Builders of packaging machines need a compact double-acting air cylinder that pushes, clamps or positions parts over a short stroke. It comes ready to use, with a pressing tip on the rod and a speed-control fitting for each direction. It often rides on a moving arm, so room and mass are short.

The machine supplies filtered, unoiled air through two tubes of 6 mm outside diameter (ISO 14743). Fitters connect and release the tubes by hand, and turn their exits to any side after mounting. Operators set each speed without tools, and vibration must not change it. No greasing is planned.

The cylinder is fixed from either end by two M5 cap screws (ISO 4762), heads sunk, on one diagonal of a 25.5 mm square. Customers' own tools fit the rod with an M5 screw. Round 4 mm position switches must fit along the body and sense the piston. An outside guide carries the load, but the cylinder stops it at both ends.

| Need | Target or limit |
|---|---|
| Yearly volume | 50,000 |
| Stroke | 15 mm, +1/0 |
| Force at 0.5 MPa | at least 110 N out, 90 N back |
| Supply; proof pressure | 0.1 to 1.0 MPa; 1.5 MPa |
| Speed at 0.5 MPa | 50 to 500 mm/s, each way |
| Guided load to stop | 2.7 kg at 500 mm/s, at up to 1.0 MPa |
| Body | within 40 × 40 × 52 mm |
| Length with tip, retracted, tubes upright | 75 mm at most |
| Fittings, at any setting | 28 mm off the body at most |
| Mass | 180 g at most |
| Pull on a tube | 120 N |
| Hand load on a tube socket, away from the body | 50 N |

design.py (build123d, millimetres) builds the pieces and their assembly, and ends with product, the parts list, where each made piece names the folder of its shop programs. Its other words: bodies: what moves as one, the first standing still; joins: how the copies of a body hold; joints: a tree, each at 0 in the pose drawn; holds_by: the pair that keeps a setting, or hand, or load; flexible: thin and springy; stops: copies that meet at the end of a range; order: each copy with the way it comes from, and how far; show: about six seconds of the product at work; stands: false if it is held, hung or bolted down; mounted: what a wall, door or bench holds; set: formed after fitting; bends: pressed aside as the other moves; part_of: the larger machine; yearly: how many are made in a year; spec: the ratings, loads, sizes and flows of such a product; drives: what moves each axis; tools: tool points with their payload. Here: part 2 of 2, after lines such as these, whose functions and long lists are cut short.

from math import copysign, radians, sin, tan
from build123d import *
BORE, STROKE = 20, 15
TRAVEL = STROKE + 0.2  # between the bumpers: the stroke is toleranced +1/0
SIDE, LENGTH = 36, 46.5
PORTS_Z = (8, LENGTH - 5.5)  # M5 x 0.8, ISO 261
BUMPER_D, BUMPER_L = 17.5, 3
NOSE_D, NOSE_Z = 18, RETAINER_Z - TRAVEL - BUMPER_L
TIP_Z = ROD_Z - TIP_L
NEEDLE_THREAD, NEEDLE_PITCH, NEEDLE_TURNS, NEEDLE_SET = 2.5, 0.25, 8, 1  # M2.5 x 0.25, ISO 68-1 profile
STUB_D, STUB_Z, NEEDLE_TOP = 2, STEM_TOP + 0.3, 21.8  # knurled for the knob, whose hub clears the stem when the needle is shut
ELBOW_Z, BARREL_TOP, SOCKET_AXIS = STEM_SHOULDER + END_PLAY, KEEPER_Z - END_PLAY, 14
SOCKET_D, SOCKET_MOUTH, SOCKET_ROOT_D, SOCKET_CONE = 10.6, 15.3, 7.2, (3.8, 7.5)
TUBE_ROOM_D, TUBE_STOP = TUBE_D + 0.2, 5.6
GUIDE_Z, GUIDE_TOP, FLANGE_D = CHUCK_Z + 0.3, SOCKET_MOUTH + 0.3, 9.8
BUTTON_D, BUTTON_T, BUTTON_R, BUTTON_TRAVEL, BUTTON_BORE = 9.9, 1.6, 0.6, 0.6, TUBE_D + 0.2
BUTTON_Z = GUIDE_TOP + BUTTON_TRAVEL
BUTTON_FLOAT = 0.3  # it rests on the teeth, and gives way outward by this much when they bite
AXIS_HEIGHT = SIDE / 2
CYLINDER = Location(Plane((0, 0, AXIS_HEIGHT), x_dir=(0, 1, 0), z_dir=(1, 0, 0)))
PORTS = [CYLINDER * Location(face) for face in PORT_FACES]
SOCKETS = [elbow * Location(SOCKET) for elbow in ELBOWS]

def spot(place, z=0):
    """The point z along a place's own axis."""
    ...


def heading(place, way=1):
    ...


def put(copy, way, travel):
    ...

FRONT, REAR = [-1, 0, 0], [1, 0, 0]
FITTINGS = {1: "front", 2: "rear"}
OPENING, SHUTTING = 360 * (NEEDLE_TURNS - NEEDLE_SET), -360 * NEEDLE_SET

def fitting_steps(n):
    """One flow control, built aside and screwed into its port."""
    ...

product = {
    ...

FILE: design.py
    "joins": [
        ["Retaining ring-1", "Body-1", "snap"],
        ["Bumper-1", "Collar-1", "snap"],
        ["Bumper-2", "Piston-1", "snap"],
        ["Label-1", "Body-1", "glue"],
        ["Rod-1", "Piston-1", "stake"],  # pressed first
        ["Tip screw-1", "Rod-1", "glue"],  # threadlocker, which a key can undo
        # The seats go in on a straight knurl; the knurled guides and needles go in hot, and the resin sets round them
        *[[f"{a}-{n}", f"{b}-{n}", "press"] for n in FITTINGS for a, b in (("Valve seat", "Stem"), ("Keeper", "Stem"), ("Guide", "Elbow"), ("Needle", "Knob"))],
    ],
    "joints": [
        {"name": "rod", "type": "turn-slide", "on": "barrel", "moves": "piston", "at": spot(CYLINDER), "axis": FRONT, "range": [0, TRAVEL]},
        *[{"name": f"{end} swivel", "type": "hinge", "on": "barrel", "moves": f"{end} elbow", "at": spot(PORTS[n - 1], SOCKET_AXIS), "axis": heading(PORTS[n - 1]),
           "holds_by": [f"Swivel O-ring-{n}", f"Elbow-{n}"]} for n, end in FITTINGS.items()],
        *[{"name": f"{end} throttle", "type": "screw", "on": "barrel", "moves": f"{end} needle", "at": spot(PORTS[n - 1], NEEDLE_TOP), "axis": heading(PORTS[n - 1]),
           "pitch": NEEDLE_PITCH, "range": [SHUTTING, OPENING], "holds_by": [f"Knob-{n}", f"Keeper-{n}"]} for n, end in FITTINGS.items()],
        # Each button is snapped under its guide's lip. A finger presses it; the chuck's teeth lift it again, and it floats the rest of its way
        *[{"name": f"{end} release", "type": "slide", "on": f"{end} elbow", "moves": f"{end} button", "at": spot(SOCKETS[n - 1], BUTTON_Z),
           "axis": heading(SOCKETS[n - 1], -1), "range": [-BUTTON_FLOAT, BUTTON_TRAVEL], "holds_by": "hand"} for n, end in FITTINGS.items()],
    ],
    "stops": [
        {"joint": "rod.slide", "at": 0, "between": ["Bumper-2", "Body-1"]},
        {"joint": "rod.slide", "at": TRAVEL, "between": ["Magnet retainer-1", "Bumper-1"]},
        *[{"joint": f"{end} throttle", "at": SHUTTING, "between": [f"Needle-{n}", f"Valve seat-{n}"]} for n, end in FITTINGS.items()],
        *[{"joint": f"{end} throttle", "at": OPENING, "between": [f"Needle-{n}", f"Stem-{n}"]} for n, end in FITTINGS.items()],
        *[{"joint": f"{end} release", "at": at, "between": [f"Release button-{n}", f"Guide-{n}"]} for n, end in FITTINGS.items() for at in (-BUTTON_FLOAT, BUTTON_TRAVEL)],
    ],
    "bends": [[f"{a}-{n}", f"{b}-{n}"] for n in FITTINGS for a, b in (("Chuck", "Release button"), ("Knob", "Keeper"))],
    # Supply: filtered air at 0.1 to 1.0 MPa from the machine's five-port valve, by two 6 mm tubes. There are no electrics.
    # The rear port extends the rod: 157 N at 0.5 MPa, 314 N at 1.0 MPa. The front port retracts it: 118 N at 0.5 MPa.
    # The seals' friction takes about 8 N of these. Each needle throttles its chamber's exhaust, and so sets one direction's speed.
    "drives": [{"joint": "rod.slide", "by": ["Body-1", "Piston-1"], "rated": 157, "peak": 314, "speed": 500, "brake": False}],
    "tools": [{"on": "Rod tip-1", "at": spot(CYLINDER, TIP_Z), "payload_kg": 2.7}],  # guided outside; the bumpers stop it
    "order": [
        {"put": ["Body-1"]},
        {"group": "piston", "steps": [{"put": ["Rod-1"]}, put("Magnet retainer-1", REAR, 18), put("Magnet-1", REAR, 16), put("Piston-1", REAR, 16), put("Piston seal-1", REAR, 10), put("Bumper-2", REAR, 4)]},
        put("@piston", FRONT, 48),
        {"group": "collar", "steps": [{"put": ["Collar-1"]}, put("Rod seal-1", FRONT, 8), put("Tube gasket-1", REAR, 12), put("Bumper-1", REAR, 4)]},
        put("@collar", FRONT, 22),
        put("Retaining ring-1", FRONT, 12),
        *fitting_steps(1),
        *fitting_steps(2),
        put("Rod tip-1", FRONT, 6),
        put("Tip screw-1", FRONT, 24),
        put("Label-1", [0, 0, 1], 5),
    ],
    "show": [
        {"move": {"front swivel": -60, "rear swivel": 50, "front release": BUTTON_TRAVEL, "rear release": BUTTON_TRAVEL}, "seconds": 0.8},
        {"move": {"front swivel": 0, "rear swivel": 0, "front release": 0, "rear release": 0}, "seconds": 0.8},
        {"move": {"rod.slide": TRAVEL}, "seconds": 1, "steady": True},
        {"move": {"rod.slide": 0}, "seconds": 1, "steady": True},
        {"move": {"front throttle": OPENING, "rear throttle": OPENING, "rod.turn": 90}, "seconds": 1},
        {"move": {"rod.slide": TRAVEL}, "seconds": 0.4},
        {"move": {"rod.slide": 0}, "seconds": 0.4},
        {"move": {"rod.slide": TRAVEL}, "seconds": 0.4},
        {"move": {"rod.slide": 0}, "seconds": 0.4},
    ],
    "stands": False,
    "mounted": ["Body-1"],
    "part_of": "packaging machine",
    "spec": {
        "grams": 155,
        "size": [None] + 2 * [SIDE + NEEDLE_TOP + NEEDLE_SET * NEEDLE_PITCH],  # over the fittings
        "mates": [["Body-1", "M5"], ["Rod-1", "M5"]],
        "work": [{"drive": "rod.slide", "by": "fluid", "out": "rod.slide", "travel": STROKE, "newtons": 110, "rated": 157}],  # 70% of the push at 0.5 MPa
        "loads": [
            {"in": "Body-1", "bar": 15},  # proof pressure
            {"on": "Rod tip-1", "newtons": 314, "way": REAR, "at": spot(CYLINDER, TIP_Z)},  # full push
            {"on": "Guide-1", "newtons": 120, "way": heading(SOCKETS[0]), "at": spot(SOCKETS[0], GUIDE_Z)},  # a pull on the tube; tube and seal push 72 N at proof pressure
            {"on": "Elbow-2", "newtons": 50, "way": heading(PORTS[1]), "at": spot(SOCKETS[1], SOCKET_MOUTH)},  # a hand on the socket
        ],
        "flows": [  # the exhaust of each chamber, past its needle; supply air comes the other way, past the check ring
            {"of": "air", "bar": 10, "in": [PORTS_Z[0], (NOSE_D + BORE) / 4, AXIS_HEIGHT], "out": spot(SOCKETS[0], TUBE_STOP + 1), "open": {"front throttle": OPENING}, "shut": {"front throttle": SHUTTING}},
            {"of": "air", "bar": 10, "in": [PORTS_Z[1], 0, AXIS_HEIGHT + (BUMPER_D + BORE) / 4], "out": spot(SOCKETS[1], TUBE_STOP + 1), "open": {"rear throttle": OPENING}, "shut": {"rear throttle": SHUTTING}},
        ],
    },
}
